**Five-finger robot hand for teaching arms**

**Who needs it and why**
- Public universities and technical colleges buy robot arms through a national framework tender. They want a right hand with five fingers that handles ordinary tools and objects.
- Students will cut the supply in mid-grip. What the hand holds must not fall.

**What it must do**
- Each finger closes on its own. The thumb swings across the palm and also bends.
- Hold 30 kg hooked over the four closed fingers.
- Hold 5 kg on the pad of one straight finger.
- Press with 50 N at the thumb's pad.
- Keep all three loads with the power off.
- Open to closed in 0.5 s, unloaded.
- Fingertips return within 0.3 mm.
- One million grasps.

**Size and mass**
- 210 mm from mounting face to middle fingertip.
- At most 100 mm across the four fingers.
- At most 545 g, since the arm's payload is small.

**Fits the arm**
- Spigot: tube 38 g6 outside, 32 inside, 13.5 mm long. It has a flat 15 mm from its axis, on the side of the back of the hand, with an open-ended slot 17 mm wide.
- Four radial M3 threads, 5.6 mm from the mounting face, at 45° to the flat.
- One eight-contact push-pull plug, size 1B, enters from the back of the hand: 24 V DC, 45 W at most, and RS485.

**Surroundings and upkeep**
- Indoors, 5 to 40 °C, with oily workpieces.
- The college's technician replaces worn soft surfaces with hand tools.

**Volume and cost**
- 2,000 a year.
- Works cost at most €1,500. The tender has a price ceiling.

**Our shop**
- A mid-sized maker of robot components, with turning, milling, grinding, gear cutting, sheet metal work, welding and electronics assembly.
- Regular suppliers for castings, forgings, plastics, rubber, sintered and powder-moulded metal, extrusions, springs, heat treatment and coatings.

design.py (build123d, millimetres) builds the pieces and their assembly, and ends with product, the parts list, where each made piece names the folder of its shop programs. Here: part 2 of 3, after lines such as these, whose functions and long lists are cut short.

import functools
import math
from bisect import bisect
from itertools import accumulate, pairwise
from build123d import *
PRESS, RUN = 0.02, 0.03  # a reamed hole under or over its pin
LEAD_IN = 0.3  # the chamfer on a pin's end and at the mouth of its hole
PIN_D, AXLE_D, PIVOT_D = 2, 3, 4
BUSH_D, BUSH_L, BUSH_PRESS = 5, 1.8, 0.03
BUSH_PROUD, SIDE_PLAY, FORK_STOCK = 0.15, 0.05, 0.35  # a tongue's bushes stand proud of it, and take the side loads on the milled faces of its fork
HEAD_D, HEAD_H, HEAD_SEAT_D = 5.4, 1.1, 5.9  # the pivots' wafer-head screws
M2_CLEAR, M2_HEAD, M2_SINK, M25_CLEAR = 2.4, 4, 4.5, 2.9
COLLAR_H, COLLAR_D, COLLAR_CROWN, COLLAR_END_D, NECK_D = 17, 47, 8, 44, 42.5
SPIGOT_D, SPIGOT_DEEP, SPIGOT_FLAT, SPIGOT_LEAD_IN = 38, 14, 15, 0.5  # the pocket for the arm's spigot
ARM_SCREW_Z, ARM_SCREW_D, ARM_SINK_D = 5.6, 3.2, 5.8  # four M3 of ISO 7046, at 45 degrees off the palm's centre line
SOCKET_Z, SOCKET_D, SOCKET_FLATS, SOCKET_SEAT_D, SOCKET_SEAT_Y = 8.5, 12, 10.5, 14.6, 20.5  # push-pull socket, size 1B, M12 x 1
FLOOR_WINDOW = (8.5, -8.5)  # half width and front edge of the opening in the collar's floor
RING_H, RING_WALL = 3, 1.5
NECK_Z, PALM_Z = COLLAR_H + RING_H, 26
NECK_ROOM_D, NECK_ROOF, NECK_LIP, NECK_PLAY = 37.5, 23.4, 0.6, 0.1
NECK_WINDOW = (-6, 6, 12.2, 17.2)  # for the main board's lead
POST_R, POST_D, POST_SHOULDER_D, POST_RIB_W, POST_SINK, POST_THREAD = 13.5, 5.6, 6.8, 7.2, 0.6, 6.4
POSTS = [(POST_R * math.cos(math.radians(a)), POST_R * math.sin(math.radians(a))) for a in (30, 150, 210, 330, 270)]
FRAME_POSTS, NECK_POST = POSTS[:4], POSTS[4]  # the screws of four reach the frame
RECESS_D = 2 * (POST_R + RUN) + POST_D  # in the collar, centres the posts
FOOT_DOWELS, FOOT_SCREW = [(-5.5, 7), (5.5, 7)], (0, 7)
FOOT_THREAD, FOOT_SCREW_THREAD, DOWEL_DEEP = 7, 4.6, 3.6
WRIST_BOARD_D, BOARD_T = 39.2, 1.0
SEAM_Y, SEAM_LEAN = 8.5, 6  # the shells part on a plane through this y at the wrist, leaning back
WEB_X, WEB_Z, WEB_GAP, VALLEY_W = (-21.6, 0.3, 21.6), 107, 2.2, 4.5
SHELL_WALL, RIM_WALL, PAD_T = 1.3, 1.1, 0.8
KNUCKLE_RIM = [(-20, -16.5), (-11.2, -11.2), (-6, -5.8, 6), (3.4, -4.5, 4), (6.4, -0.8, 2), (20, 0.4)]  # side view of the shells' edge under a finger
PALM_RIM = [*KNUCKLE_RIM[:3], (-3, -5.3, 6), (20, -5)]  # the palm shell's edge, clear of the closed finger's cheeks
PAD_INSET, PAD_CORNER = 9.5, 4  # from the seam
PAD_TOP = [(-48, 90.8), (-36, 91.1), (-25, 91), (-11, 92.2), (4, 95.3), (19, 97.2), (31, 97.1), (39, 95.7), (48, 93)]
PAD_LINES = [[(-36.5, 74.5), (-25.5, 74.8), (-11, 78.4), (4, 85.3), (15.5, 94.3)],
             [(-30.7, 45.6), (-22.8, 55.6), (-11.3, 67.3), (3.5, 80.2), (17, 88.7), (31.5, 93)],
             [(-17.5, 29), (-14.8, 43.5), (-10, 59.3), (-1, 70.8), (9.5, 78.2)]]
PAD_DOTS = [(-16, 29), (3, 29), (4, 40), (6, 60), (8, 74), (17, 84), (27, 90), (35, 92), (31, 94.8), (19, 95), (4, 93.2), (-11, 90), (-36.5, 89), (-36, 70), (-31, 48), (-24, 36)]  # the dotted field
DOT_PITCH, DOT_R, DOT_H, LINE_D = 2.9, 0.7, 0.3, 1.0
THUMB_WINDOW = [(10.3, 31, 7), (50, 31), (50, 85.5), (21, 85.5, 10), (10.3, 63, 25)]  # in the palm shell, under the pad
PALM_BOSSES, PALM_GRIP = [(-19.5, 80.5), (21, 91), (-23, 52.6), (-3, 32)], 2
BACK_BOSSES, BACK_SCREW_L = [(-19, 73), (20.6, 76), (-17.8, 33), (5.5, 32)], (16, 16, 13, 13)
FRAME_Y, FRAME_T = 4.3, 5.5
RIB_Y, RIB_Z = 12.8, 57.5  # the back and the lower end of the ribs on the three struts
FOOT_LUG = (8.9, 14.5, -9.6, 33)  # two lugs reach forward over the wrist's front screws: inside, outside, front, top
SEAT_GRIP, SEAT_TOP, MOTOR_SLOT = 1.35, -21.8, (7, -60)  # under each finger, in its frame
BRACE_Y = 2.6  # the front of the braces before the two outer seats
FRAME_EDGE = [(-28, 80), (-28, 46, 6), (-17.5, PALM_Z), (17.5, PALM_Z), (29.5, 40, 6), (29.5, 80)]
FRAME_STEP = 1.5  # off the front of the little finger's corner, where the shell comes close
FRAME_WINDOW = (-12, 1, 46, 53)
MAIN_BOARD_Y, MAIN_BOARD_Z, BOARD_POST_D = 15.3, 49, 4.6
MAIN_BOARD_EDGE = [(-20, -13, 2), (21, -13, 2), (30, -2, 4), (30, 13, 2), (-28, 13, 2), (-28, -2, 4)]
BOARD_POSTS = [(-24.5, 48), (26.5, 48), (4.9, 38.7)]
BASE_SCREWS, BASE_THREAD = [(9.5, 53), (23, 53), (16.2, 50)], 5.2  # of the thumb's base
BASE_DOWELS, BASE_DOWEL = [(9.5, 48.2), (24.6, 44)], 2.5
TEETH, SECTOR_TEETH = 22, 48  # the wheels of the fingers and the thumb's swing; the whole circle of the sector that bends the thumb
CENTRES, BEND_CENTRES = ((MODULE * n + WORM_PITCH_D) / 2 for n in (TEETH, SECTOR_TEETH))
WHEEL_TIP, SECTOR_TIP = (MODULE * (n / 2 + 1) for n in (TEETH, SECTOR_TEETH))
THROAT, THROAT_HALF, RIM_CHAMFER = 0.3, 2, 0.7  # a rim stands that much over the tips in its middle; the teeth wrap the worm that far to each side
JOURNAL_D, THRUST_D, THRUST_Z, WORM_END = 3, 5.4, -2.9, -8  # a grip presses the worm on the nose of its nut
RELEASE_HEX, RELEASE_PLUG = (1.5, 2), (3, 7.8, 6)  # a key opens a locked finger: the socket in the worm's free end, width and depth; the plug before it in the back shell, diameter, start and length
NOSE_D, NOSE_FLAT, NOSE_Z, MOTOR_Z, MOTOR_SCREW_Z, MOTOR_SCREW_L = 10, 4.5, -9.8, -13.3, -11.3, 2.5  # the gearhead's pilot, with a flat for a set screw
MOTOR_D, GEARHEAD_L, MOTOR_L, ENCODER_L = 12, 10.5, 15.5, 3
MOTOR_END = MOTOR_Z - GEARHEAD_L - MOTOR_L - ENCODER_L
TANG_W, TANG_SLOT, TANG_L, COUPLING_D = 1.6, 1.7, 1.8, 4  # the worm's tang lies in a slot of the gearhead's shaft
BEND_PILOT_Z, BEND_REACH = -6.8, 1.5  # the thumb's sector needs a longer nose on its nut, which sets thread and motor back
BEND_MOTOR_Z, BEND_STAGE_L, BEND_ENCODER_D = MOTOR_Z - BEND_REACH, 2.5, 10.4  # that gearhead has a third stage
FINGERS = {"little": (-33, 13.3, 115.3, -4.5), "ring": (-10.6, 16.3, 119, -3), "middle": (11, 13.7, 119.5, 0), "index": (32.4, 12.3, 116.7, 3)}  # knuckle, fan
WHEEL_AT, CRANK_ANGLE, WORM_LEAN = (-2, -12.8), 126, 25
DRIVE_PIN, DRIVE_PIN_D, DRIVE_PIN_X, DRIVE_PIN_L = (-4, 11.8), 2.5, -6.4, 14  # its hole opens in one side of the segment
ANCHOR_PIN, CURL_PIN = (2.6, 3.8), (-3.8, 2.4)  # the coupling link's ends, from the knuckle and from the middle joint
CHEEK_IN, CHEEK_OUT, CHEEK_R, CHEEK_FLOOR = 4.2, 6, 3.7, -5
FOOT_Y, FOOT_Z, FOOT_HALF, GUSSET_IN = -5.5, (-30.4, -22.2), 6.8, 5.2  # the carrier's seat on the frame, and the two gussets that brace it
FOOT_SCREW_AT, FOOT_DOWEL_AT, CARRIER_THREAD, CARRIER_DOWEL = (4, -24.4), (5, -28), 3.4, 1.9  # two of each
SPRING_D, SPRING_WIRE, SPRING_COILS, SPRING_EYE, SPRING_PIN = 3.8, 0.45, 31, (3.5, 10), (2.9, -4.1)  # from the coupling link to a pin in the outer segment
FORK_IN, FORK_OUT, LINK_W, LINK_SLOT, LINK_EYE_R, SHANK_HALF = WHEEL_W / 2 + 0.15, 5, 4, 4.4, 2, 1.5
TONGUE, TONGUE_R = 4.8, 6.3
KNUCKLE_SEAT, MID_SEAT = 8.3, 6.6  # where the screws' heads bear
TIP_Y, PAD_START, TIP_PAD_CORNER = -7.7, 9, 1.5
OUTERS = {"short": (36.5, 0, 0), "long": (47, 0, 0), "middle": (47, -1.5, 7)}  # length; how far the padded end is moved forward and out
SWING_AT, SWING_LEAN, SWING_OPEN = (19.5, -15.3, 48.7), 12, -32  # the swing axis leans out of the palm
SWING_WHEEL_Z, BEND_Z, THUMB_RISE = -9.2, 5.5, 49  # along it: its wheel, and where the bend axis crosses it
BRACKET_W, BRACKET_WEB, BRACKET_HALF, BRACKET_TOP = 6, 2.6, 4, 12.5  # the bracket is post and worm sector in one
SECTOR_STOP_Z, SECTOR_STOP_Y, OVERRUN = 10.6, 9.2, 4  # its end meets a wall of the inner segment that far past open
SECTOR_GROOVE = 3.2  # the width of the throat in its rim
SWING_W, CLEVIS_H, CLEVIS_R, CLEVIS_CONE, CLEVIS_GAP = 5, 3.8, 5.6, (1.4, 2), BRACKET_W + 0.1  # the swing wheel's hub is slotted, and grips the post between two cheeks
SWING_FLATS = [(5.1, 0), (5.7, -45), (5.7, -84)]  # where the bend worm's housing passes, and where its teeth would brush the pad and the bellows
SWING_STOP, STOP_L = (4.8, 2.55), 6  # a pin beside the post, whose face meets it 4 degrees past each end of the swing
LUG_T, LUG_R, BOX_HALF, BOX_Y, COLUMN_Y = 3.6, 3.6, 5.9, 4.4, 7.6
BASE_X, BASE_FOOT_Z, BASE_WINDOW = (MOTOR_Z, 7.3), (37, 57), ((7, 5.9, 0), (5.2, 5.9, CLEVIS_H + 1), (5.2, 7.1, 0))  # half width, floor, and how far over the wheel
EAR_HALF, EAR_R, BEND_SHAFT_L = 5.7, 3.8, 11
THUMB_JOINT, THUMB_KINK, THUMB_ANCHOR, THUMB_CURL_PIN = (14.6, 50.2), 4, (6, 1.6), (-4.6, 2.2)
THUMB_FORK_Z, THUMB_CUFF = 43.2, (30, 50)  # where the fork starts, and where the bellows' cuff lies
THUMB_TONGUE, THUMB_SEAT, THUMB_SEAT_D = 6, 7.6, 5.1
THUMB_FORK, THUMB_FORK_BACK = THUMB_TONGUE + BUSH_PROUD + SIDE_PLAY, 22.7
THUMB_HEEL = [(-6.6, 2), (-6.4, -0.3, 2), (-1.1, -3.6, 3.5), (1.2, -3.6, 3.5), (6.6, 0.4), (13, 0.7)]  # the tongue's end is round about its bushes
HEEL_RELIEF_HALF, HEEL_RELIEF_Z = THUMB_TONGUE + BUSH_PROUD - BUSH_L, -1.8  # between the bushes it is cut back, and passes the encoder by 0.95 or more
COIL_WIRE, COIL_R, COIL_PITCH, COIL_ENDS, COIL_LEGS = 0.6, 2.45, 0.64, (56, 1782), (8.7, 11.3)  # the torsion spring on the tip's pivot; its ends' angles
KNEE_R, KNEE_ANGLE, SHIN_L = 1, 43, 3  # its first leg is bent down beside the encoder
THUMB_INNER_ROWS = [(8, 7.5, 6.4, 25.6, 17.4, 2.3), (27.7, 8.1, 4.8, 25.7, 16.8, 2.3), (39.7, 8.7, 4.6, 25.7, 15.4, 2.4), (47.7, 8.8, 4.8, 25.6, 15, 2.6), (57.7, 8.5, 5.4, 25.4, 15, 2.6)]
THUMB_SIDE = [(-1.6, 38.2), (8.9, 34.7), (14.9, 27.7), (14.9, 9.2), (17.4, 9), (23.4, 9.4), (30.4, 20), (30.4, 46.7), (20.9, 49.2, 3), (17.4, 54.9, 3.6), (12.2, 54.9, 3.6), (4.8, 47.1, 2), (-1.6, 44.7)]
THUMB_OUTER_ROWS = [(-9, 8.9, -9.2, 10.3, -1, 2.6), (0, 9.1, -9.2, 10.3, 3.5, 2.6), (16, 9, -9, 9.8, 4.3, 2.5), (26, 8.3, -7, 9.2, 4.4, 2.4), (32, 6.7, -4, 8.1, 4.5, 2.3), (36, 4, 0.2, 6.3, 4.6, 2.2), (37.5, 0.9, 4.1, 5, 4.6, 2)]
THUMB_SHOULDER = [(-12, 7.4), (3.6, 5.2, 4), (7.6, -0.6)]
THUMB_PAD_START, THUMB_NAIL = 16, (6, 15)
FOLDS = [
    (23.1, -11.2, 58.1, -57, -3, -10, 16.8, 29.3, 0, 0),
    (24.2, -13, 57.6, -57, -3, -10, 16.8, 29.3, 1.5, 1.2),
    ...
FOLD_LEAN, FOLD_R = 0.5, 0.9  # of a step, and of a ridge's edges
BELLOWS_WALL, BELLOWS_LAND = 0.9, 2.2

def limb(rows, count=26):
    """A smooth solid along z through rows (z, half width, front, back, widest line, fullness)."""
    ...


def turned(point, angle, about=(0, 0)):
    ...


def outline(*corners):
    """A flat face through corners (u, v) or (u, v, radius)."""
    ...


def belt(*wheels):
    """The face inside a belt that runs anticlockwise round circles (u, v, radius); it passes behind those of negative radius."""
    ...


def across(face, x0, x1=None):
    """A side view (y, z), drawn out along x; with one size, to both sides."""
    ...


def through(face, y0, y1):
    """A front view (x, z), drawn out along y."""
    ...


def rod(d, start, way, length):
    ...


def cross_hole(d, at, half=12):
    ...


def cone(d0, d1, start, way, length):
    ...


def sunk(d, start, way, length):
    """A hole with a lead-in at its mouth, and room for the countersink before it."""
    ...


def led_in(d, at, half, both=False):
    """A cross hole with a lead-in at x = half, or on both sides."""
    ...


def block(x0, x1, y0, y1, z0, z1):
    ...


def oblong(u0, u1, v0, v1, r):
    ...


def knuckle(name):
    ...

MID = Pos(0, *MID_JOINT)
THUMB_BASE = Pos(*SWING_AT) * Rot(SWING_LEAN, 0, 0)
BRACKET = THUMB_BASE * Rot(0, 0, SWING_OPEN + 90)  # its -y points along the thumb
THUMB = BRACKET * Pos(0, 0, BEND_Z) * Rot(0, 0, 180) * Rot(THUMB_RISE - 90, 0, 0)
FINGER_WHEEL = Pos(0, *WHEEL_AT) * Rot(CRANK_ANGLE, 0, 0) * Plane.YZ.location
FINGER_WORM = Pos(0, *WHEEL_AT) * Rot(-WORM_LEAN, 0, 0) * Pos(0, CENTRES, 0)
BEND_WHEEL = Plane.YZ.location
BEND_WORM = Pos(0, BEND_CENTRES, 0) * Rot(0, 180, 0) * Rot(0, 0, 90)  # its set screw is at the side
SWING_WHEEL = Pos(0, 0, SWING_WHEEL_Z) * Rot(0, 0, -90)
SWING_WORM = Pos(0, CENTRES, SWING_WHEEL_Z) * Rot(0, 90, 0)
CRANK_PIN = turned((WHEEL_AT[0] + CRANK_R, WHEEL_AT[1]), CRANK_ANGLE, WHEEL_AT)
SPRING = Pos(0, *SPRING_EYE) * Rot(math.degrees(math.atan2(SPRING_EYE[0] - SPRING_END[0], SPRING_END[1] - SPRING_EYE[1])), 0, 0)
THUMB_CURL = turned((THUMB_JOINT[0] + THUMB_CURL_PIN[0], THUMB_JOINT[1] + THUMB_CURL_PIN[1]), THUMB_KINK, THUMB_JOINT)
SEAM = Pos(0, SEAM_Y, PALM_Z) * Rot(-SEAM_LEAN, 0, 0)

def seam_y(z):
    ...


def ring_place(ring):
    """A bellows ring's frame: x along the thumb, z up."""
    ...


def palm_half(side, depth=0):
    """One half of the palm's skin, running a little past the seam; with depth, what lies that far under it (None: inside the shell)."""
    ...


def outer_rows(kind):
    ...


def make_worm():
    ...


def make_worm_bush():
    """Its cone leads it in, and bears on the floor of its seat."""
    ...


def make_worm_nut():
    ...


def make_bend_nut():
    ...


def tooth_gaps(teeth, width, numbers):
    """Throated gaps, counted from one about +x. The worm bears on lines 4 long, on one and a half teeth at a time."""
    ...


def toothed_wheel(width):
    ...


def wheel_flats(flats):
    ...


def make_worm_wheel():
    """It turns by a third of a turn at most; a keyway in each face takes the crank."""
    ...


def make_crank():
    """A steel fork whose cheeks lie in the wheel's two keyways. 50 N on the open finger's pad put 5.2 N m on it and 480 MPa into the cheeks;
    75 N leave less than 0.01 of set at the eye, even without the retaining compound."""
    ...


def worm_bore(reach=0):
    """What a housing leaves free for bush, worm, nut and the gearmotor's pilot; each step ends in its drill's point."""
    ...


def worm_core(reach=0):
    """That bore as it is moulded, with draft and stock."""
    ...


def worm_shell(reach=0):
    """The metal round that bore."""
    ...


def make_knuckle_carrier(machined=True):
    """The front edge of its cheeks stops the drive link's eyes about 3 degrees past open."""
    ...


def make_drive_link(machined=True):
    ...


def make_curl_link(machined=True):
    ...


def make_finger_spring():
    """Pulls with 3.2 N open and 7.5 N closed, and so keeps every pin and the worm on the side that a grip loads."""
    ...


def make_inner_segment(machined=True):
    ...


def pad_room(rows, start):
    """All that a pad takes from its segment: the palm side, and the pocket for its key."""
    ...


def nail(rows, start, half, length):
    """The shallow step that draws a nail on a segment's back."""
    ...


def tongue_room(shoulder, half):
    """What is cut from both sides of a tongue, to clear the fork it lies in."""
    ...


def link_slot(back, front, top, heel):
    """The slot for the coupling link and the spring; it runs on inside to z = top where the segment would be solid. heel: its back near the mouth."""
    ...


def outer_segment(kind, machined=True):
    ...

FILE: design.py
def make_short_outer_segment(machined=True):
    return outer_segment("short", machined)


def make_long_outer_segment(machined=True):
    return outer_segment("long", machined)


def make_middle_outer_segment(machined=True):
    return outer_segment("middle", machined)


def tip_pad(rows, start):
    with BuildPart() as pad:
        add(limb(rows))
        add(pad_room(rows, start), mode=Mode.INTERSECT)
    return pad.part


def make_short_fingertip_pad():
    return tip_pad(outer_rows("short"), PAD_START)


def make_long_fingertip_pad():
    return tip_pad(outer_rows("long"), PAD_START)


def pivot(seat):
    """A pivot, tapped M2.5 right through for the screw on each side."""
    with BuildPart() as pin:
        Cylinder((PIVOT_D - RUN) / 2, 2 * seat)
        chamfer(pin.edges().filter_by(GeomType.CIRCLE), LEAD_IN)
        Hole(1.25)
    return pin.part


def make_knuckle_pivot():
    return pivot(KNUCKLE_SEAT)


def make_middle_pivot():
    return pivot(MID_SEAT)


def make_pivot_bush():
    """Its bore closes by about the interference as it is pressed in."""
    with BuildPart() as bush:
        Cylinder(BUSH_D / 2, BUSH_L, align=(Align.CENTER, Align.CENTER, Align.MIN))
        chamfer(bush.edges().sort_by(Axis.Z)[0], 0.15)
        Hole((PIVOT_D + BUSH_PRESS) / 2)
    return bush.part


def plain_pin(d, length):
    with BuildPart() as pin:
        Cylinder(d / 2, length, align=(Align.CENTER, Align.CENTER, Align.MIN))
        chamfer(pin.edges().filter_by(GeomType.CIRCLE), LEAD_IN)
    return pin.part


# ======== Thumb

def thumb_base_side():
    """Seen along the swing worm: two lugs, the worm's box, and the foot that stands on the frame."""
    foot = [turned((FRAME_Y - SWING_AT[1], z - SWING_AT[2]), -SWING_LEAN) for z in BASE_FOOT_Z]
    low, high, roof = SWING_WHEEL_Z - SWING_W / 2 - 0.05, BRACKET_TOP + 0.05, SWING_WHEEL_Z + BOX_HALF
    return outline((-LUG_R, low - LUG_T, 1), foot[0], foot[1], (11.5, high + LUG_T, 2), (-LUG_R, high + LUG_T, 1), (-LUG_R, high), (COLUMN_Y, high, 1.7),
                   (COLUMN_Y, roof, 1.7), (BOX_Y, roof), (BOX_Y, low), (-LUG_R, low))


def thumb_base_relief():
    """Off its outer side, for the palm shell and the thumb's link."""
    return outline((-12, -24), (26, -24), (26, -13), (BOX_Y, -13), (BOX_Y, 0), (0, 0), (0, 24), (-12, 24))


def thumb_base_window(half, over):
    high = SWING_W / 2 + 0.05
    return oblong(-half, half, SWING_WHEEL_Z - high, SWING_WHEEL_Z + high + over, 1.25)


@functools.cache
def make_thumb_base():
    top, inward = BRACKET_TOP + 0.05 + LUG_T, THUMB_BASE.inverse()
    with BuildPart() as base:
        add(across(thumb_base_side(), *BASE_X))
        add([block(BASE_X[0] - 1, -LUG_R, -10, BOX_Y, -20, 20), across(thumb_base_relief(), LUG_R, BASE_X[1] + 1)], mode=Mode.SUBTRACT)
        add(SWING_WORM * worm_bore(), mode=Mode.SUBTRACT)
        add([through(thumb_base_window(half, over), BOX_Y - 0.1, floor) for half, floor, over in BASE_WINDOW], mode=Mode.SUBTRACT)
        add([sunk(AXLE_D - PRESS, (*at, top), (0, 0, -1), deep) for at, deep in (((0, 0), 40), (SWING_STOP, LUG_T + 1))], mode=Mode.SUBTRACT)
        add(sunk(AXLE_D - PRESS, (0, 0, SWING_WHEEL_Z - SWING_W / 2 - 0.05 - LUG_T - 0.03), (0, 0, 1), 1), mode=Mode.SUBTRACT)
        add([inward * rod(2.5, (x, FRAME_Y, z), (0, -1, 0), BASE_THREAD) for x, z in BASE_SCREWS], mode=Mode.SUBTRACT)
        add([inward * sunk(PIN_D + RUN, (x, FRAME_Y, z), (0, -1, 0), BASE_DOWEL + 0.5) for x, z in BASE_DOWELS], mode=Mode.SUBTRACT)
    return base.part


def on_post(out, up, *radius):
    """A point of the bracket, given from the swing axis and along it, in the frame of its sector."""
    return *turned((out, up - BEND_Z), 90 - THUMB_RISE), *radius


@functools.cache
def make_swing_wheel():
    """The post stands in its clevis, 3.8 deep: 25 MPa on the cheeks at the motor's peak, 60 under a side push of 50 N on the pad."""
    face, (narrow, cone_h) = SWING_W / 2, CLEVIS_CONE
    with BuildPart() as wheel:
        with BuildSketch(Plane.XZ):
            Polygon((0, face), (CLEVIS_R, face), (CLEVIS_R, face + CLEVIS_H - cone_h), (CLEVIS_R - narrow, face + CLEVIS_H), (0, face + CLEVIS_H), align=None)
        revolve(axis=Axis.Z)
        add(block(-10, 10, -CLEVIS_GAP / 2, CLEVIS_GAP / 2, face, 10), mode=Mode.SUBTRACT)
        add(toothed_wheel(SWING_W))
        for flat in wheel_flats(SWING_FLATS):
            extrude(flat, SWING_W, both=True, mode=Mode.SUBTRACT)
        Hole((AXLE_D + RUN) / 2)
    return wheel.part


def bracket_outline():
    """The post, and the sector before it."""
    foot, rim = SWING_WHEEL_Z + SWING_W / 2, SECTOR_TIP + THROAT
    stop = [turned((y, SECTOR_STOP_Z), -OVERRUN) for y in (rim + 2, SECTOR_STOP_Y - 0.6)]
    plate = outline(on_post(-BRACKET_HALF, foot), on_post(rim, foot), *stop, on_post(BRACKET_HALF, 8, 1.7), on_post(BRACKET_HALF, BRACKET_TOP), on_post(-BRACKET_HALF, BRACKET_TOP))
    return plate & Face(Wire.make_circle(rim))


def bracket_recess():
    """In each face, the room of the link's fork."""
    return belt((*THUMB_ANCHOR, LINK_EYE_R + 0.3), (7.4, 16, 2.2), (-1, 14.5, 2.2))


def sector_throat(less=0):
    return Pos(0, 0, less - SECTOR_GROOVE / 2) * tube(2 * (SECTOR_TIP + less), 4 * SECTOR_TIP, SECTOR_GROOVE - 2 * less)


@functools.cache
def make_thumb_bracket():
    """Its z is the bend axis."""
    with BuildPart() as bracket:
        extrude(bracket_outline(), BRACKET_W / 2, both=True)
        add(sector_throat(), mode=Mode.SUBTRACT)
        add(tooth_gaps(SECTOR_TEETH, BRACKET_W, range(-3, 7)), mode=Mode.SUBTRACT)
        add([Solid.extrude(Pos(0, 0, s * BRACKET_WEB / 2) * bracket_recess(), (0, 0, s * 3)) for s in (-1, 1)], mode=Mode.SUBTRACT)
        add([sunk(PIVOT_D - RUN - PRESS, (0, 0, BRACKET_W / 2), (0, 0, -1), 9), sunk(PIN_D + RUN, (*THUMB_ANCHOR, BRACKET_WEB / 2), (0, 0, -1), 5)], mode=Mode.SUBTRACT)
        add(sunk(AXLE_D + RUN, on_post(0, BRACKET_TOP), on_post(0, BEND_Z - 1), 25), mode=Mode.SUBTRACT)
    return bracket.part


def make_bend_shaft():
    """Ground to the pivots' size, so that it keeps 0.03 of play in its bushes once they are pressed in."""
    return plain_pin(PIVOT_D - RUN, BEND_SHAFT_L)


def thumb_room():
    """The motor's bore; in front of it the way for the link and the motor's lead; and the fork for the outer segment, as it is cast."""
    cast = THUMB_FORK - FORK_STOCK - 0.1
    way = Solid.make_loft([Pos(0, 0, z) * oblong(-half, half, front, 17.9, 1.4).outer_wire() for z, half, front in ((-BEND_MOTOR_Z, 4.65, 6.5), (62, 5.1, 6))], True)
    fork = Solid.make_loft([Pos(0, 0, THUMB_FORK_Z + z) * oblong(-cast - more, cast + more, -4, 22.1 + more, 1.5).outer_wire() for z, more in ((0, 0), (19, 0.35))], True)
    bore = cone(MOTOR_D + 0.2, MOTOR_D + 0.8, (0, BEND_CENTRES, -BEND_MOTOR_Z), (0, 0, 1), THUMB_FORK_Z + BEND_MOTOR_Z)
    return bore.fuse(cone(MOTOR_D + 0.9, MOTOR_D + 1.4, (0, BEND_CENTRES, THUMB_FORK_Z), (0, 0, 1), 19), way, fork)


def thumb_fork():
    """Seen from its end, as it is milled."""
    return oblong(-THUMB_FORK, THUMB_FORK, -4, THUMB_FORK_BACK, 1.7)


def thumb_wheel_slot():
    half = BRACKET_W / 2 + 0.1
    draft = outline((-half - 0.3, -12), (half + 0.3, -12), (half, 16), (-half, 16))
    side = outline((-10, -16), (20, -16), (20, SECTOR_STOP_Z - 0.1), (SECTOR_STOP_Y, SECTOR_STOP_Z), (SECTOR_STOP_Y, 16), (-10, 16)) & Face(Wire.make_circle(SECTOR_TIP + THROAT + 0.3))
    return (across(side, 5) & Solid.extrude(Pos(0, 0, -20) * draft, (0, 0, 40))).cut(BEND_WHEEL * sector_throat(0.3))


@functools.cache
def make_thumb_inner_segment(machined=True):
    with BuildSketch() as ears:
        Circle(EAR_R)
        add(outline((0.1, -EAR_R + 0.01), (BEND_CENTRES, -4.1), (BEND_CENTRES, -BEND_MOTOR_Z), (SECTOR_STOP_Y, -BEND_MOTOR_Z - 0.1), (SECTOR_STOP_Y - 0.8, SECTOR_STOP_Z), (3.8, 4.9, 3), (-0.9, EAR_R - 0.12)))
    draft = outline((0.3 - EAR_HALF, -5), (EAR_HALF - 0.3, -5), (EAR_HALF, BEND_CENTRES), (-EAR_HALF, BEND_CENTRES))
    with BuildPart() as segment:
        add(limb(THUMB_INNER_ROWS, 12))
        add(across(outline(*THUMB_SIDE), 12), mode=Mode.INTERSECT)
        add([BEND_WORM * worm_shell(BEND_REACH), across(ears.sketch.face(), 6) & Solid.extrude(Pos(0, 0, -8) * draft, (0, 0, 25))])
        add(thumb_wheel_slot(), mode=Mode.SUBTRACT)
        add(thumb_room(), mode=Mode.SUBTRACT)
        add(BEND_WORM * (worm_bore(BEND_REACH) if machined else worm_core(BEND_REACH)), mode=Mode.SUBTRACT)
        if machined:
            extrude(Pos(0, 0, THUMB_FORK_Z) * thumb_fork(), 20, mode=Mode.SUBTRACT)
            add([led_in(BUSH_D - BUSH_PRESS, (0, 0), EAR_HALF - 0.2, True), cross_hole(PIVOT_D, THUMB_JOINT)], mode=Mode.SUBTRACT)
            add(cross_hole(M2_CLEAR, THUMB_ANCHOR), mode=Mode.SUBTRACT)  # for pressing the link's pin
            add([rod(THUMB_SEAT_D, (s * THUMB_SEAT, *THUMB_JOINT), (s, 0, 0), 4) for s in (-1, 1)], mode=Mode.SUBTRACT)
    return segment.part


def thumb_slot():
    """Its mouth is widened for the encoder's cap. The gap takes up 0.25 on each casting and 0.3 on the gearmotor's length."""
    half = HEEL_RELIEF_HALF
    relief = through(outline((-half - 2, -12), (half + 2, -12), (half, HEEL_RELIEF_Z, 0.8), (-half, HEEL_RELIEF_Z, 0.8)), -14, 7)
    return link_slot(7, -6, THUMB_PAD_START - 2.2, [(7, -3)]).fuse(relief)


@functools.cache
def make_thumb_outer_segment(machined=True):
    rows = THUMB_OUTER_ROWS
    with BuildPart() as segment:
        add(limb(rows))
        add(nail(rows, THUMB_PAD_START, *THUMB_NAIL), mode=Mode.SUBTRACT)
        add(pad_room(rows, THUMB_PAD_START), mode=Mode.SUBTRACT)
        add(across(outline(*THUMB_HEEL, (13, 50), (-14, 50), (-14, 8)), 12), mode=Mode.INTERSECT)
        add(thumb_slot(), mode=Mode.SUBTRACT)
        if machined:
            add(tongue_room(THUMB_SHOULDER, THUMB_TONGUE), mode=Mode.SUBTRACT)
            add([led_in(BUSH_D - BUSH_PRESS, (0, 0), THUMB_TONGUE, True), led_in(PIN_D - PRESS, THUMB_CURL_PIN, THUMB_TONGUE)], mode=Mode.SUBTRACT)
    return segment.part


def make_thumb_tip_pad():
    return tip_pad(THUMB_OUTER_ROWS, THUMB_PAD_START)


@functools.cache
def make_thumb_link(machined=True):
    """Straight, and pulled by a grip. Its fork straddles the bracket's web."""
    wide, narrow = BRACKET_W / 2, LINK_W / 2
    lengthwise = Pos(0, *THUMB_ANCHOR) * Rot(math.degrees(math.atan2(THUMB_ANCHOR[0] - THUMB_CURL[0], THUMB_CURL[1] - THUMB_ANCHOR[1])), 0, 0)
    with BuildSketch() as side:
        add(belt((*THUMB_ANCHOR, SHANK_HALF), (*THUMB_CURL, SHANK_HALF)))
        with Locations(THUMB_ANCHOR, THUMB_CURL):
            Circle(LINK_EYE_R)
    with BuildPart() as link:
        add(across(side.sketch.face(), 6))
        add(lengthwise * through(outline((-wide, -4), (wide, -4), (wide, 10, 3), (narrow, 13, 3), (narrow, 60), (-narrow, 60), (-narrow, 13, 3), (-wide, 10, 3)), -5, 5), mode=Mode.INTERSECT)
        add(lengthwise * through(oblong(-BRACKET_WEB / 2 - 0.05, BRACKET_WEB / 2 + 0.05, -6, 8.4, 0.6), -5, 5), mode=Mode.SUBTRACT)
        if machined:
            add([led_in(PIN_D - PRESS, THUMB_ANCHOR, wide), led_in(PIN_D + RUN, THUMB_CURL, narrow)], mode=Mode.SUBTRACT)
    return link.part


def make_thumb_pivot():
    return pivot(THUMB_SEAT)


def coil_path():
    """A leg with a knee, the coils about z, and the other leg."""
    start, end = COIL_ENDS
    height = COIL_PITCH * (end - start) / 360
    coils = Pos(0, 0, -height / 2) * Edge.make_helix(COIL_PITCH, height, COIL_R).rotate(Axis.Z, start)
    first, last = (Vector(*turned((0, length), angle)) for length, angle in zip(COIL_LEGS, COIL_ENDS))
    thigh = coils @ 0 - first
    knee = [thigh + Vector(*turned((KNEE_R, 0), start - a)) - Vector(*turned((KNEE_R, 0), start)) for a in (KNEE_ANGLE, KNEE_ANGLE / 2, 0)]
    foot = knee[0] - Vector(*turned((0, SHIN_L), start - KNEE_ANGLE))
    return Wire([Edge.make_line(foot, knee[0]), Edge.make_three_point_arc(*knee), Edge.make_line(thigh, coils @ 0), coils, Edge.make_line(coils @ 1, coils @ 1 + last)])


@functools.cache
def make_thumb_spring():
    """Wound tighter as the tip closes; it presses with 10 N mm open and 21 closed, and so takes up the play of link and worm.
    Its legs lie along the back walls of the two segments, 6 and 10 from the pivot."""
    path = coil_path()
    with BuildPart() as spring:
        with BuildSketch(Plane(path @ 0, z_dir=path % 0)):
            Circle(COIL_WIRE / 2)
        sweep(path=path, is_frenet=True)
    return spring.part


def ring_wire(ring, less=0, shift=0, aside=0):
    return ring_place(ring) * Pos(shift, aside, 0) * Rot(0, 90, 0) * Wire([Edge.make_ellipse(ring[7] - less, ring[6] - less + aside)])


def ring_points(ring, step=0, low=0, shift=0):
    place, turns = ring_place(ring) * Pos(shift, 0, (low - step) / 2), [k * math.tau / 24 for k in range(24)]
    return [(place * Pos(0, (ring[6] - step) * math.sin(t), (ring[7] - (step + low) / 2) * math.cos(t))).position for t in turns]


def bellows_rings():
    """The foot, then both edges of every step, then the cuff's end."""
    steps = [[ring_points(r), ring_points(r, *r[8:], s * FOLD_LEAN)][::s] for r, s in zip(FOLDS[1:-1], (1, -1) * 4)]
    return [ring_points(FOLDS[0]), *(ring for step in steps for ring in step), ring_points(FOLDS[-1])]


def folded(rings):
    return Solid.make_loft([Wire([Edge.make_spline(ring, periodic=True, parameters=list(range(25)))]) for ring in rings], True)


def bellows_room():
    """One wall under the outside, but for the lands of foot and cuff."""
    rings, inside = bellows_rings(), []
    for before, ring, after in zip(rings[1:], rings[2:], rings[3:]):
        inside.append([])
        for k, p in enumerate(ring):
            a, b = (way.cross(ring[k - 1] - ring[k - 23]).normalized() for way in (p - before[k], after[k] - p))
            inside[-1].append(p + (a + b) * BELLOWS_WALL / (1 + a.dot(b)))
    return folded([ring_points(FOLDS[0], BELLOWS_LAND, BELLOWS_LAND, -1), *inside, ring_points(FOLDS[-1], 4, 4, 0.5)])


def bellows_cuff():
    return THUMB * (limb(THUMB_INNER_ROWS, 12) & block(-20, 20, -20, 30, *THUMB_CUFF))


@functools.cache
def bellows_outside():
    with BuildPart() as bellows:
        add(folded(bellows_rings()))
        fillet([min(bellows.edges(), key=lambda e: e.distance_to(ring_points(r)[6])) for r in FOLDS[1:-1]], FOLD_R)
    return bellows.part


@functools.cache
def make_thumb_bellows():
    with BuildPart() as bellows:
        add(bellows_outside())
        add(bellows_room(), mode=Mode.SUBTRACT)
        add(bellows_cuff(), mode=Mode.SUBTRACT)
    return bellows.part


# ======== Wrist

def spigot_pocket():
    with BuildSketch() as pocket:
        Circle(SPIGOT_D / 2)
        with Locations((0, SPIGOT_FLAT)):
            Rectangle(50, 10, align=(Align.CENTER, Align.MIN), mode=Mode.SUBTRACT)
        fillet(pocket.vertices().filter_by_position(Axis.Y, 10, 20), 3.5)
    return pocket.sketch


def floor_window():
    half, front = FLOOR_WINDOW
    return outline((-half, front, 8), (half, front, 8), (half, SPIGOT_FLAT, 2), (-half, SPIGOT_FLAT, 2))


def socket_hole():
    """Its flats keep the socket from turning."""
    with BuildSketch() as hole:
        with Locations((0, SOCKET_Z)):
            Circle(SOCKET_D / 2 + 0.1)
            Rectangle(20, SOCKET_FLATS + 0.2, mode=Mode.INTERSECT)
    return hole.face()

def collar_profile():
    with BuildSketch(Plane.XZ) as profile:
        with BuildLine():
            Polyline((NECK_D / 2, COLLAR_H), (RECESS_D / 2, COLLAR_H), (RECESS_D / 2, COLLAR_H - POST_SINK), (0, COLLAR_H - POST_SINK), (0, 0), (COLLAR_END_D / 2 - 0.5, 0), (COLLAR_END_D / 2, 0.5))
            ThreePointArc((COLLAR_END_D / 2, 0.5), (COLLAR_D / 2, COLLAR_CROWN), (NECK_D / 2, COLLAR_H))
        make_face()
    return profile.sketch


@functools.cache
def make_wrist_collar():
    with BuildPart() as collar:
        revolve(collar_profile(), Axis.Z)
        extrude(spigot_pocket(), SPIGOT_DEEP, mode=Mode.SUBTRACT)
        chamfer(collar.faces().sort_by(Axis.Z)[0].inner_wires()[0].edges(), SPIGOT_LEAD_IN)
        extrude(floor_window(), COLLAR_H, mode=Mode.SUBTRACT)
        with Locations(*POSTS):
            Hole(M25_CLEAR / 2)
        with Locations(*(Rot(0, 0, a) * Pos(COLLAR_D / 2, 0, ARM_SCREW_Z) * Rot(0, 90, 0) for a in range(45, 360, 90))):
            CounterSinkHole(ARM_SCREW_D / 2, ARM_SINK_D / 2, 6, 90)
        add([rod(SOCKET_SEAT_D, (0, SOCKET_SEAT_Y, SOCKET_Z), (0, 1, 0), 5), through(socket_hole(), SPIGOT_FLAT - 1, SOCKET_SEAT_Y)], mode=Mode.SUBTRACT)
    return collar.part


def make_light_ring():
    with BuildPart() as ring:
        Cylinder(NECK_D / 2, RING_H - NECK_PLAY, align=(Align.CENTER, Align.CENTER, Align.MIN))
        Hole(NECK_D / 2 - RING_WALL)
    return ring.part


def neck_room():
    """The pocket over the wrist board: five lobes between the posts."""
    with BuildSketch() as room:
        Circle(NECK_ROOM_D / 2)
        for x, y in POSTS:
            add(belt((x, y, POST_RIB_W / 2), (1.6 * x, 1.6 * y, POST_RIB_W / 2)), mode=Mode.SUBTRACT)
        fillet([v for v in room.vertices() if abs(Vector(v).length - NECK_ROOM_D / 2) < 0.01 and abs(v.Y) > 0.01], 1.7)
    return room.sketch


@functools.cache
def make_wrist_neck():
    lip, shoulder, foot = NECK_Z - NECK_LIP, COLLAR_H + BOARD_T + NECK_PLAY, COLLAR_H - POST_SINK
    with BuildPart() as neck:
        add([rod(NECK_D, (0, 0, NECK_Z), (0, 0, 1), PALM_Z - NECK_Z), rod(NECK_D - 2 * (RING_WALL + NECK_PLAY), (0, 0, lip), (0, 0, 1), NECK_LIP)])
        extrude(neck_room(), NECK_ROOF, mode=Mode.SUBTRACT)
        add([rod(d, (x, y, z), (0, 0, 1), lip - z) for x, y in POSTS for d, z in ((POST_D, foot), (POST_SHOULDER_D, shoulder))])
        extrude(oblong(*NECK_WINDOW, 2), PALM_Z, mode=Mode.SUBTRACT)
        with Locations(*FRAME_POSTS):
            Hole(M25_CLEAR / 2)
        add(rod(2.5, (*NECK_POST, foot), (0, 0, 1), POST_THREAD), mode=Mode.SUBTRACT)
        add([sunk(PIN_D + RUN, (x, y, PALM_Z), (0, 0, -1), 4) for x, y in FOOT_DOWELS], mode=Mode.SUBTRACT)
        with Locations(Pos(*FOOT_SCREW, NECK_ROOF) * Rot(180, 0, 0)):
            CounterSinkHole(M2_CLEAR / 2, M2_SINK / 2, 5, 90)
    return neck.part


def make_wrist_board():
    with BuildPart() as board:
        Cylinder(WRIST_BOARD_D / 2, BOARD_T, align=(Align.CENTER, Align.CENTER, Align.MIN))
        with Locations(*POSTS):
            Hole(POST_D / 2 + 0.1)
    return board.part


# ======== Frame

def on_frame(name, x, z):
    """A point of a finger's frame, in the front view."""
    at = (knuckle(name) * Pos(x, 0, z)).position
    return at.X, at.Z


def seat_y(name):
    return FINGERS[name][1] + FOOT_Y


def seat_outline(name):
    half, (low, high) = MOTOR_SLOT[0], FOOT_Z
    left, right = -half - 3 * (name == "little"), half + 3 * (name == "index")
    return outline(*(on_frame(name, x, z) for x, z in ((left, low - 5), (right, low - 5), (right, high + 4), (left, high + 4))))


def on_seat(name, at):
    return [on_frame(name, s * at[0], at[1]) for s in (-1, 1)]


def frame_outline():
    (slot, end), low = MOTOR_SLOT, FOOT_Z[0]
    top = [(*on_frame(name, x, SEAT_TOP), 1 if name in ("index", "little") and x * FINGERS[name][0] > 0 else 2) for name in reversed(FINGERS) for x in (FOOT_HALF, -FOOT_HALF)]
    with BuildSketch() as plate:
        add(outline(*FRAME_EDGE, on_frame("index", FOOT_HALF, low - 3), *top, on_frame("little", -FOOT_HALF, low - 3)))
        for name in FINGERS:
            left, right = -slot - 5 * (name == "little"), slot + 5 * (name == "index")
            add(outline(*((*on_frame(name, x, z), 2) for x, z in ((left, end), (right, end), (right, low), (left, low)))), mode=Mode.SUBTRACT)
        add(oblong(*FRAME_WINDOW, 3), mode=Mode.SUBTRACT)
    return plate.sketch


def frame_ribs():
    """One on each strut between two motors."""
    slot = MOTOR_SLOT[0]
    strips = [outline(on_frame(a, slot, -70), on_frame(b, -slot, -70), on_frame(b, -slot, -10), on_frame(a, slot, -10)) for a, b in pairwise(FINGERS)]
    return [strip & frame_outline().face() & outline((-50, RIB_Z), (50, RIB_Z), (50, 120), (-50, 120)) for strip in strips]


def frame_lugs():
    inner, outer, _, top = FOOT_LUG
    return [outline((s * inner, PALM_Z), (s * outer, PALM_Z), (s * outer, top, 1.5), (s * inner, top, 1.5)) for s in (-1, 1)]


def frame_braces():
    """The outer seats hang on one strut each."""
    low, high = FOOT_Z
    spans = (("little", -2.5, 14), ("index", -14, 8))
    return [outline(*((*on_frame(name, x, z), 1) for x, z in ((a, low - 1), (b, low - 1), (b, high + 5), (a, high + 5)))) & frame_outline().face() for name, a, b in spans]


def frame_step():
    return outline(*(on_frame("little", x, z) for x, z in ((-12, -35), (-5.2, -35), (-5.2, -15), (-12, -15))))


def frame_front(x, z):
    return BRACE_Y if any(brace.is_inside((x, z)) for brace in frame_braces()) else FRAME_Y


@functools.cache
def make_palm_frame():
    back, plan = FRAME_Y + FRAME_T, frame_outline().face()
    with BuildPart() as frame:
        add(through(plan, FRAME_Y, back))
        add([*(through(rib, back, RIB_Y) for rib in frame_ribs()), *(rod(BOARD_POST_D, (x, back, z), (0, 1, 0), MAIN_BOARD_Y - back) for x, z in BOARD_POSTS)])
        add([*(through(lug, FOOT_LUG[2], FRAME_Y) for lug in frame_lugs()), *(through(brace, BRACE_Y, FRAME_Y) for brace in frame_braces())])
        for name in FINGERS:
            add(through(seat_outline(name) & plan, *sorted((back, seat_y(name)))), mode=Mode.ADD if seat_y(name) > back else Mode.SUBTRACT)
            add([rod(d, (x, 0, z), (0, 1, 0), y) for x, z in on_seat(name, FOOT_SCREW_AT) for d, y in ((M2_CLEAR, 15), (M2_HEAD, seat_y(name) - SEAT_GRIP))], mode=Mode.SUBTRACT)
            add([sunk(PIN_D - PRESS, (x, seat_y(name), z), (0, -1, 0), 10) for x, z in on_seat(name, FOOT_DOWEL_AT)], mode=Mode.SUBTRACT)
        add(through(frame_step(), 0, FRAME_Y + FRAME_STEP), mode=Mode.SUBTRACT)
        for d, spots in ((M2_CLEAR, BACK_BOSSES), (M25_CLEAR, BASE_SCREWS)):
            add([rod(d, (x, 0, z), (0, 1, 0), 15) for x, z in spots], mode=Mode.SUBTRACT)
        add([sunk(PIN_D - PRESS, (x, FRAME_Y, z), (0, 1, 0), 10) for x, z in BASE_DOWELS], mode=Mode.SUBTRACT)
        add([rod(2, (x, frame_front(x, z), z), (0, 1, 0), FRAME_T) for x, z in PALM_BOSSES], mode=Mode.SUBTRACT)
        add([rod(2, (x, MAIN_BOARD_Y, z), (0, -1, 0), FRAME_T) for x, z in BOARD_POSTS], mode=Mode.SUBTRACT)
        add([rod(d, (x, y, PALM_Z), (0, 0, 1), deep) for d, deep, spots in ((2.5, FOOT_THREAD, FRAME_POSTS), (2, FOOT_SCREW_THREAD, [FOOT_SCREW])) for x, y in spots], mode=Mode.SUBTRACT)
        add([sunk(PIN_D - PRESS, (x, y, PALM_Z), (0, 0, 1), DOWEL_DEEP) for x, y in FOOT_DOWELS], mode=Mode.SUBTRACT)
    return frame.part


def make_main_board():
    with BuildPart() as board:
        extrude(outline(*MAIN_BOARD_EDGE), BOARD_T)
        with Locations(*((x, z - MAIN_BOARD_Z) for x, z in BOARD_POSTS)):
            Hole(1.1)
    return board.part


# ======== Shells and pad

def web(x, side, grown=0):
    """The notch between two fingers, with its draft; grown, the wall round it."""
    notch = lambda y, w: Plane.XZ.offset(-y) * oblong(x - w, x + w, WEB_Z + WEB_GAP / 2 - w, 135, 0.95 * w).outer_wire()
    y, half = seam_y(WEB_Z), WEB_GAP / 2 + grown
    return Solid.make_loft([notch(y - 4 * side, half - 0.06), notch(y + 20 * side, half + 0.3)], True)


def facet(depth=0):
    """All that lies beyond the flat on which the bellows stands."""
    return ring_place(FOLDS[0]) * block(-depth, 40, -60, 60, -60, 60)


def beyond_seam(side):
    return SEAM * block(-70, 70, *sorted((0, -side * 70)), -60, 160)


def shell_ends(side):
    """The palm shell's edge stays low behind the knuckles, so that it lifts off forward."""
    rim = outline(*(KNUCKLE_RIM if side > 0 else PALM_RIM), (20, 20), (-20, 20))
    foot = outline((SEAM_Y - 35 * side, 0), (SEAM_Y + 35 * side, 0), (SEAM_Y + 35 * side, PALM_Z + 0.02), (SEAM_Y - 35 * side, PALM_Z + 0.72))
    return [across(foot, 60), *(knuckle(name) * across(rim, 11.1) for name in FINGERS)]


def thumb_window():
    edge = outline(*THUMB_WINDOW).outer_wire()
    window = Solid.make_loft([Plane.XZ.offset(30) * edge.offset_2d(1.4, Kind.INTERSECTION), Plane.XZ.offset(-10) * edge.offset_2d(-0.3, Kind.INTERSECTION)], True)
    return window.cut(Pos(0, -PAD_INSET - 2.5, 0) * beyond_seam(-1))


def thumb_opening():
    return Solid.make_loft([ring_wire(FOLDS[0], BELLOWS_LAND, 1), ring_wire(FOLDS[0], BELLOWS_LAND, -8, 3.3)], True)


def thumb_mound():
    """Where the palm falls away behind the bellows' foot, the pad rises to it."""
    foot = [*FOLDS[0][:6], FOLDS[0][6] + 0.2, FOLDS[0][7] + 1.8]
    return Solid.make_loft([ring_wire(FOLDS[0], 0, 0.3), Pos(-0.3, 11, 1.8) * ring_wire(foot)], True)


@functools.cache
def pad_zone():
    top = Edge.make_spline(PAD_TOP)
    front = Face(Wire([top, *Wire.make_polygon([PAD_TOP[-1], (PAD_TOP[-1][0], 10), (PAD_TOP[0][0], 10), PAD_TOP[0]], close=False).edges()]))
    zone = through(front, -40, 20).cut(Pos(0, -PAD_INSET, 0) * beyond_seam(-1)).solid()
    return zone.fillet(PAD_CORNER, [max(zone.edges().filter_by(GeomType.LINE, reverse=True), key=lambda e: e.center().Y)])


@functools.cache
def under_pad():
    return palm_half(-1, PAD_T).cut(facet(PAD_T))


@functools.cache
def shell_outside(side):
    """A shell before it is hollowed."""
    with BuildPart() as shell:
        add(palm_half(side))
        add(beyond_seam(side), mode=Mode.SUBTRACT)
        if side < 0:
            add(facet(), mode=Mode.SUBTRACT)
            add(thumb_window(), mode=Mode.SUBTRACT)
            add(pad_zone().cut(under_pad()), mode=Mode.SUBTRACT)
        for cut in (*shell_ends(side), *(web(x, side) for x in WEB_X)):
            add(cut, mode=Mode.SUBTRACT)
    return shell.part


@functools.cache
def shell_room(side):
    """What a shell's core takes out of it; the screw bosses stay."""
    with BuildPart() as room:
        add(palm_half(side, None))
        add([web(x, side, RIM_WALL) for x in WEB_X], mode=Mode.SUBTRACT)
        if side < 0:
            add(facet(SHELL_WALL + PAD_T), mode=Mode.SUBTRACT)
            add(thumb_window(), mode=Mode.SUBTRACT)
            add([cone(6.4, 7.5, (x, frame_front(x, z), z), (0, -1, 0), 30) for x, z in PALM_BOSSES], mode=Mode.SUBTRACT)
    return room.part


def back_bosses():
    foot = lambda z: RIB_Y if z > RIB_Z else FRAME_Y + FRAME_T
    under_skin = palm_half(1, 0.6).fuse(block(-25, 25, 0, 15, 30, 80))
    return [(cone(4.6, 5.6, (x, foot(z), z), (0, 1, 0), 28) & under_skin).cut(cone(1.85, 1.55, (x, foot(z), z), (0, 1, 0), 13)) for x, z in BACK_BOSSES]


def make_release_plug():
    """It stands about 2 proud of the back shell, to be pulled by hand."""
    return plain_pin(RELEASE_PLUG[0], RELEASE_PLUG[2])


def palm_screw_wells():
    return [cone(4.2, 5.2, (x, frame_front(x, z) - PALM_GRIP, z), (0, -1, 0), 30).fuse(rod(M2_CLEAR, (x, frame_front(x, z), z), (0, -1, 0), 3)) for x, z in PALM_BOSSES]


@functools.cache
def make_back_shell():
    with BuildPart() as shell:
        add(shell_outside(1))
        add(shell_room(1), mode=Mode.SUBTRACT)
        add(back_bosses())
        add([knuckle(name) * FINGER_WORM * rod(RELEASE_PLUG[0], (0, 0, 7), (0, 0, 1), 9) for name in FINGERS], mode=Mode.SUBTRACT)  # drilled, for the key to each finger's worm
    return shell.part


@functools.cache
def make_palm_shell():
    with BuildPart() as shell:
        add(shell_outside(-1))
        add(shell_room(-1), mode=Mode.SUBTRACT)
        add(palm_screw_wells(), mode=Mode.SUBTRACT)
        add([cone(4.6, 5.4, (x, 0, z), (0, -1, 0), 30) for x, z in BACK_BOSSES], mode=Mode.SUBTRACT)  # for the back shell's screws and their driver
    return shell.part


def on_palm(x, z):
    """The point of the palm's skin at x, z, and its normal."""
    return palm_half(-1).find_intersection_points(Axis((x, -50, z), (0, 1, 0)))[0]


@functools.cache
def pad_texture():
    """Three raised lines, and the rows of raised dots between them."""
    beads, trace = [], []
    for points in PAD_LINES:
        plan = Edge.make_spline(points)
        trace += plan.positions([k / 60 for k in range(61)])
        path = Edge.make_spline([at - out * (LINE_D / 2 - DOT_H) for at, out in (on_palm(p.X, p.Y) for p in plan.positions([k / 16 for k in range(17)]))])
        beads.append(Solid.sweep(Face(Wire.make_circle(LINE_D / 2, Plane(path @ 0, x_dir=(path % 0).cross((path % 0).cross(on_palm(*points[0])[1])), z_dir=path % 0))), Wire([path])))
    field, root = outline(*PAD_DOTS), ring_place(FOLDS[0]).inverse()
    for row in range(-30, 31):
        for k in range(-30, 31):
            x, z = turned(((k + row % 2 / 2) * DOT_PITCH, 60 + row * DOT_PITCH * 0.85), 8, (0, 60))
            if -38 < x < 36 and 28 < z < 96 and field.is_inside((x, z)) and min((p - Vector(x, z)).length for p in trace) > 1.7:
                at, out = on_palm(x, z)
                if (root * Pos(at)).position.X < -1.3 and at.Y < seam_y(z) - PAD_INSET - 1.5:
                    beads.append(Plane(at - out * (DOT_R - DOT_H), x_dir=-out, z_dir=out.cross(Vector(1, 0, 0))) * Solid.make_sphere(DOT_R))
    return beads


@functools.cache
def pad_outside():
    with BuildPart() as pad:
        add([palm_half(-1), thumb_mound()])
        add(pad_zone(), mode=Mode.INTERSECT)
        add([facet(), shell_ends(-1)[0]], mode=Mode.SUBTRACT)
        add(pad_texture(), clean=False)
    return pad.part


@functools.cache
def make_palm_pad():
    with BuildPart() as pad:
        add(pad_outside())
        add(under_pad(), mode=Mode.SUBTRACT, clean=False)
        add(thumb_opening(), mode=Mode.SUBTRACT, clean=False)
    return pad.part


# ======== Bought parts

def screw(d, length, head, socket, sunk=False):
    """head: its outline (radius, z), from the shank outward."""
    with BuildPart() as part:
        with BuildSketch(Plane.XZ):
            Polygon((0, -length), (0.38 * d, -length), (d / 2, 0.12 * d - length), *head, (0, head[-1][1]), align=None)
        revolve(axis=Axis.Z)
        with BuildSketch(Plane.XY.offset(head[-1][1])):
            RegularPolygon(socket / 2, 6, major_radius=False)
        extrude(amount=-0.55 * (head[-1][1] - head[0][1]), mode=Mode.SUBTRACT)
    return part.part


def cap_screw(d, length):
    r = {2: 1.9, 2.5: 2.25}[d]
    return screw(d, length, [(d / 2, 0), (r, 0), (r, 0.9 * d), (r - 0.15, d)], d - 0.5)


def sunk_screw(length):
    return screw(2, length, [(1, -1.24), (2.24, 0)], 1.3)


def make_pivot_screw():
    return screw(2.5, 4, [(1.25, 0), (HEAD_D / 2, 0), (HEAD_D / 2, 0.45), (2.1, 0.85), (1.2, HEAD_H)], 1.5)


def make_thumb_screw():
    return screw(2.5, 5, [(1.25, 0), (2.35, 0), (2.35, 0.3), (1.9, 0.9), (0.95, 1.4)], 1.5)


def make_set_screw():
    with BuildPart() as part:
        Cylinder(1, MOTOR_SCREW_L, align=(Align.CENTER, Align.CENTER, Align.MAX))
        chamfer(part.edges().sort_by(Axis.Z)[0], 0.24)
        with BuildSketch():
            RegularPolygon(0.45, 6, major_radius=False)
        extrude(amount=-1, mode=Mode.SUBTRACT)
    return part.part


def tapping_screw(length):
    return screw(2.2, length, [(1.1, 0), (2.1, 0), (2.1, 1.05), (1.4, 1.8)], 1.5)


def tube(bore, d, length):
    with BuildPart() as part:
        Cylinder(d / 2, length, align=(Align.CENTER, Align.CENTER, Align.MIN))
        Hole(bore / 2)
    return part.part


def gearmotor(stage=0):
    """Pilot with its flat, planetary gearhead and motor. stage: the length of a further one."""
    r, pilot, bore, joint, end = MOTOR_D / 2, NOSE_D / 2, COUPLING_D / 2 + RUN, MOTOR_Z - GEARHEAD_L - stage, MOTOR_END + ENCODER_L - stage
    with BuildPart() as case:
        with BuildSketch(Plane.XZ):
            Polygon((0, MOTOR_Z - 1), (bore, MOTOR_Z - 1), (bore, NOSE_Z), (pilot - LEAD_IN, NOSE_Z), (pilot, NOSE_Z - LEAD_IN), (pilot, MOTOR_Z),
                    (r, MOTOR_Z), (r, joint + 0.4), (r - 0.4, joint), (r, joint - 0.4), (r, end), (0, end), align=None)
        revolve(axis=Axis.Z)
        add(block(-r, r, NOSE_FLAT, r, MOTOR_Z, NOSE_Z), mode=Mode.SUBTRACT)
    return case.part


def gearmotor_shaft(reach=0):
    foot, top = MOTOR_Z - reach - 1, WORM_END + TANG_L - 0.2
    with BuildPart() as shaft:
        add(rod(COUPLING_D, (0, 0, foot), (0, 0, 1), top - foot))
        with Locations((0, 0, top)):
            Box(TANG_SLOT, 6, 2 * TANG_L, mode=Mode.SUBTRACT)
        chamfer(shaft.edges().group_by(Axis.Z)[-1].filter_by(Axis.Y), LEAD_IN)
    return shaft.part


def encoder_cap(d):
    with BuildPart() as cap:
        add(rod(d, (0, 0, MOTOR_END), (0, 0, 1), ENCODER_L))
        chamfer(cap.edges().sort_by(Axis.Z)[0], 0.8)
    return cap.part


def make_socket():
    """Its mouth faces +z: eight contacts, seven on a 3.8 circle, for a plug whose nose enters 11."""
    with BuildPart() as socket:
        with BuildSketch(Plane.XZ):
            Polygon((0, -16), (5, -16), (5, -8.5), (SOCKET_D / 2, -8.5), (SOCKET_D / 2, 0), (7, 0), (7, 1), (6.5, 1.5), (4.9, 1.5), (4.5, 1.1), (4.5, -9.5), (2.9, -9.5), (2.9, -1.5), (0, -1.5), align=None)
        revolve(axis=Axis.Z)
        with BuildSketch(Plane.XY.offset(-1.5)):
            Circle(0.4)
            with PolarLocations(1.9, 7, -90):
                Circle(0.4)
        extrude(amount=-4, mode=Mode.SUBTRACT)
        add([block(-0.9, 0.9, -5.1, -4, -3, 2), *(block(-7, 7, *sorted((s * SOCKET_FLATS / 2, s * 7)), -9, 0) for s in (-1, 1))], mode=Mode.SUBTRACT)
    return socket.part


def make_socket_nut():
    with BuildPart() as nut:
        add(tube(SOCKET_D, 15, 2.5))
        with PolarLocations(7.5, 4, 45):
            Box(1.4, 1.6, 6, mode=Mode.SUBTRACT)
    return nut.part


if __name__ == "__main__":
    knuckles = [knuckle(name) for name in FINGERS]
    mids = [k * MID for k in knuckles]
    worms = [*(k * FINGER_WORM for k in knuckles), THUMB_BASE * SWING_WORM, THUMB * BEND_WORM]
    meshed = [w * Rot(0, 0, a) for w, a in zip(worms, [*[-TEETH * (WORM_LEAN + CRANK_ANGLE)] * 4, -TEETH * (90 - SWING_OPEN), -90])]  # each worm turned into its wheel's teeth
    motors = [*worms[:5], worms[5] * Pos(0, 0, -BEND_REACH)]
    cranks = [k * FINGER_WHEEL for k in knuckles]
    coil = THUMB * Pos(0, *THUMB_JOINT) * BEND_WHEEL
    sideways = lambda x, at=(0, 0), way=1: Pos(x, *at) * Rot(0, 90 * way, 0)
    facing = lambda x, y, z, way: Pos(x, y, z) * Rot(-90 * way, 0, 0)
    upturned, lug_top, lug_bottom = Rot(180, 0, 0), BRACKET_TOP + 0.05 + LUG_T, SWING_WHEEL_Z - SWING_W / 2 - 0.05 - LUG_T
    pin5, pin6, pin8, pin10, pin12 = (plain_pin(PIN_D, n) for n in (5, 6, 8, 10, 12))
    worm_bush, nut, set_screw, finger_spring = make_worm_bush(), make_worm_nut(), make_set_screw(), make_finger_spring()
    motor, shaft, encoder, bush, axle = gearmotor(), gearmotor_shaft(), encoder_cap(MOTOR_D - 0.4), make_pivot_bush(), plain_pin(AXLE_D, 12)
    knuckle_pivot, middle_pivot, drive_pin, pivot_screw = make_knuckle_pivot(), make_middle_pivot(), plain_pin(DRIVE_PIN_D, DRIVE_PIN_L), make_pivot_screw()
    long_pad, thumb_screw, long_tapper, short_tapper = make_long_fingertip_pad(), make_thumb_screw(), tapping_screw(BACK_SCREW_L[0]), tapping_screw(BACK_SCREW_L[2])
    cap4, cap5, cap8, cap10, cap18 = cap_screw(2, 4), cap_screw(2, 5), cap_screw(2.5, 8), cap_screw(2.5, 10), cap_screw(2.5, 18)
    release_plug = make_release_plug()
    assembly = Compound(children=[
        Pos() * make_palm_frame(),  # Palm frame-1
        Pos() * make_wrist_collar(),  # Wrist collar-1
        Pos(0, 0, COLLAR_H) * make_light_ring(),  # Light ring-1
        Pos() * make_wrist_neck(),  # Wrist neck-1
        Pos(0, 0, COLLAR_H) * make_wrist_board(),  # Wrist board-1
        facing(0, SOCKET_SEAT_Y, SOCKET_Z, 1) * make_socket(),  # Socket-1
        facing(0, SPIGOT_FLAT, SOCKET_Z, -1) * make_socket_nut(),  # Socket nut-1
        *[Pos(x, y, SPIGOT_DEEP) * upturned * cap18 for x, y in FRAME_POSTS],  # Frame screw
        Pos(*NECK_POST, SPIGOT_DEEP) * upturned * cap8,  # Collar screw-1
        Pos(*FOOT_SCREW, NECK_ROOF) * upturned * sunk_screw(6),  # Neck screw-1
        *[Pos(x, y, NECK_ROOF) * pin6 for x, y in FOOT_DOWELS],  # Frame dowel
        facing(0, MAIN_BOARD_Y + BOARD_T, MAIN_BOARD_Z, -1) * make_main_board(),  # Main board-1
        *[facing(x, MAIN_BOARD_Y + BOARD_T, z, 1) * cap5 for x, z in BOARD_POSTS],  # Board screw
        Pos() * make_back_shell(),  # Back shell-1
        *[w * Pos(0, 0, RELEASE_PLUG[1]) * release_plug for w in worms[:4]],  # Release plug
        *[facing(x, FRAME_Y, z, -1) * long_tapper for x, z in BACK_BOSSES[:2]],  # Upper back shell screw
        *[facing(x, FRAME_Y, z, -1) * short_tapper for x, z in BACK_BOSSES[2:]],  # Lower back shell screw
        Pos() * make_palm_shell(),  # Palm shell-1
        *[facing(x, frame_front(x, z) - PALM_GRIP, z, -1) * cap5 for x, z in PALM_BOSSES],  # Palm shell screw
        Pos() * make_palm_pad(),  # Palm pad-1
        Pos() * make_thumb_bellows(),  # Thumb bellows-1
        *[w * motor for w in motors[:5]],  # Gearmotor
        *[w * shaft for w in meshed[:5]],  # Gearmotor shaft
        *[w * encoder for w in motors[:5]],  # Encoder
        motors[5] * gearmotor(BEND_STAGE_L),  # Bend gearmotor-1
        meshed[5] * gearmotor_shaft(BEND_REACH),  # Bend gearmotor shaft-1
        motors[5] * Pos(0, 0, -BEND_STAGE_L) * encoder_cap(BEND_ENCODER_D),  # Bend encoder-1
        *[w * facing(0, NOSE_FLAT + MOTOR_SCREW_L, MOTOR_SCREW_Z, 1) * set_screw for w in motors],  # Motor screw
        *[w * make_worm() for w in meshed],  # Worm
        *[w * worm_bush for w in worms],  # Worm bush
        *[w * nut for w in worms[:5]],  # Worm nut
        worms[5] * make_bend_nut(),  # Bend nut-1
        *[s * make_worm_wheel() for s in cranks],  # Worm wheel
        BRACKET * SWING_WHEEL * make_swing_wheel(),  # Swing wheel-1
        *[s * make_crank() for s in cranks],  # Crank
        *[k * make_knuckle_carrier() for k in knuckles],  # Knuckle carrier
        *[facing(x, seat_y(name) - SEAT_GRIP, z, -1) * cap4 for name in FINGERS for x, z in on_seat(name, FOOT_SCREW_AT)],  # Carrier screw
        *[facing(x, seat_y(name) + CARRIER_DOWEL, z, -1) * pin5 for name in FINGERS for x, z in on_seat(name, FOOT_DOWEL_AT)],  # Carrier dowel
        *[k * sideways(-CHEEK_OUT, WHEEL_AT) * axle for k in knuckles],  # Wheel axle
        *[k * sideways(-CHEEK_OUT, ANCHOR_PIN) * pin12 for k in knuckles],  # Anchor pin
        *[k * sideways(-FORK_OUT, CRANK_PIN) * pin10 for k in knuckles],  # Crank pin
        *[k * sideways(DRIVE_PIN_X, DRIVE_PIN) * drive_pin for k in knuckles],  # Drive pin
        *[m * sideways(-4, CURL_PIN) * pin8 for m in mids],  # Curl pin
        *[m * sideways(-4, SPRING_PIN) * pin8 for m in mids],  # Spring pin
        *[k * SPRING * finger_spring for k in knuckles],  # Finger spring
        *[k * sideways(s * CHEEK_IN, way=s) * bush for k in knuckles for s in (-1, 1)],  # Knuckle bush
        *[m * sideways(s * (TONGUE + BUSH_PROUD - BUSH_L), way=s) * bush for m in mids for s in (-1, 1)],  # Middle bush
        *[k * make_drive_link() for k in knuckles],  # Drive link
        *[k * make_curl_link() for k in knuckles],  # Curl link
        *[k * make_inner_segment() for k in knuckles],  # Finger inner segment
        *[k * sideways(0) * knuckle_pivot for k in knuckles],  # Knuckle pivot
        *[m * sideways(0) * middle_pivot for m in mids],  # Middle pivot
        *[at * sideways(s * seat, way=s) * pivot_screw for k, m in zip(knuckles, mids) for at, seat in ((k, KNUCKLE_SEAT), (m, MID_SEAT)) for s in (-1, 1)],  # Pivot screw
        mids[0] * make_short_outer_segment(),  # Little finger outer segment-1
        *[m * make_long_outer_segment() for m in mids[1::2]],  # Finger outer segment
        mids[2] * make_middle_outer_segment(),  # Middle finger outer segment-1
        mids[0] * make_short_fingertip_pad(),  # Little fingertip pad-1
        *[m * Pos(0, *OUTERS[kind][1:]) * long_pad for m, kind in zip(mids[1:], ("long", "middle", "long"))],  # Fingertip pad
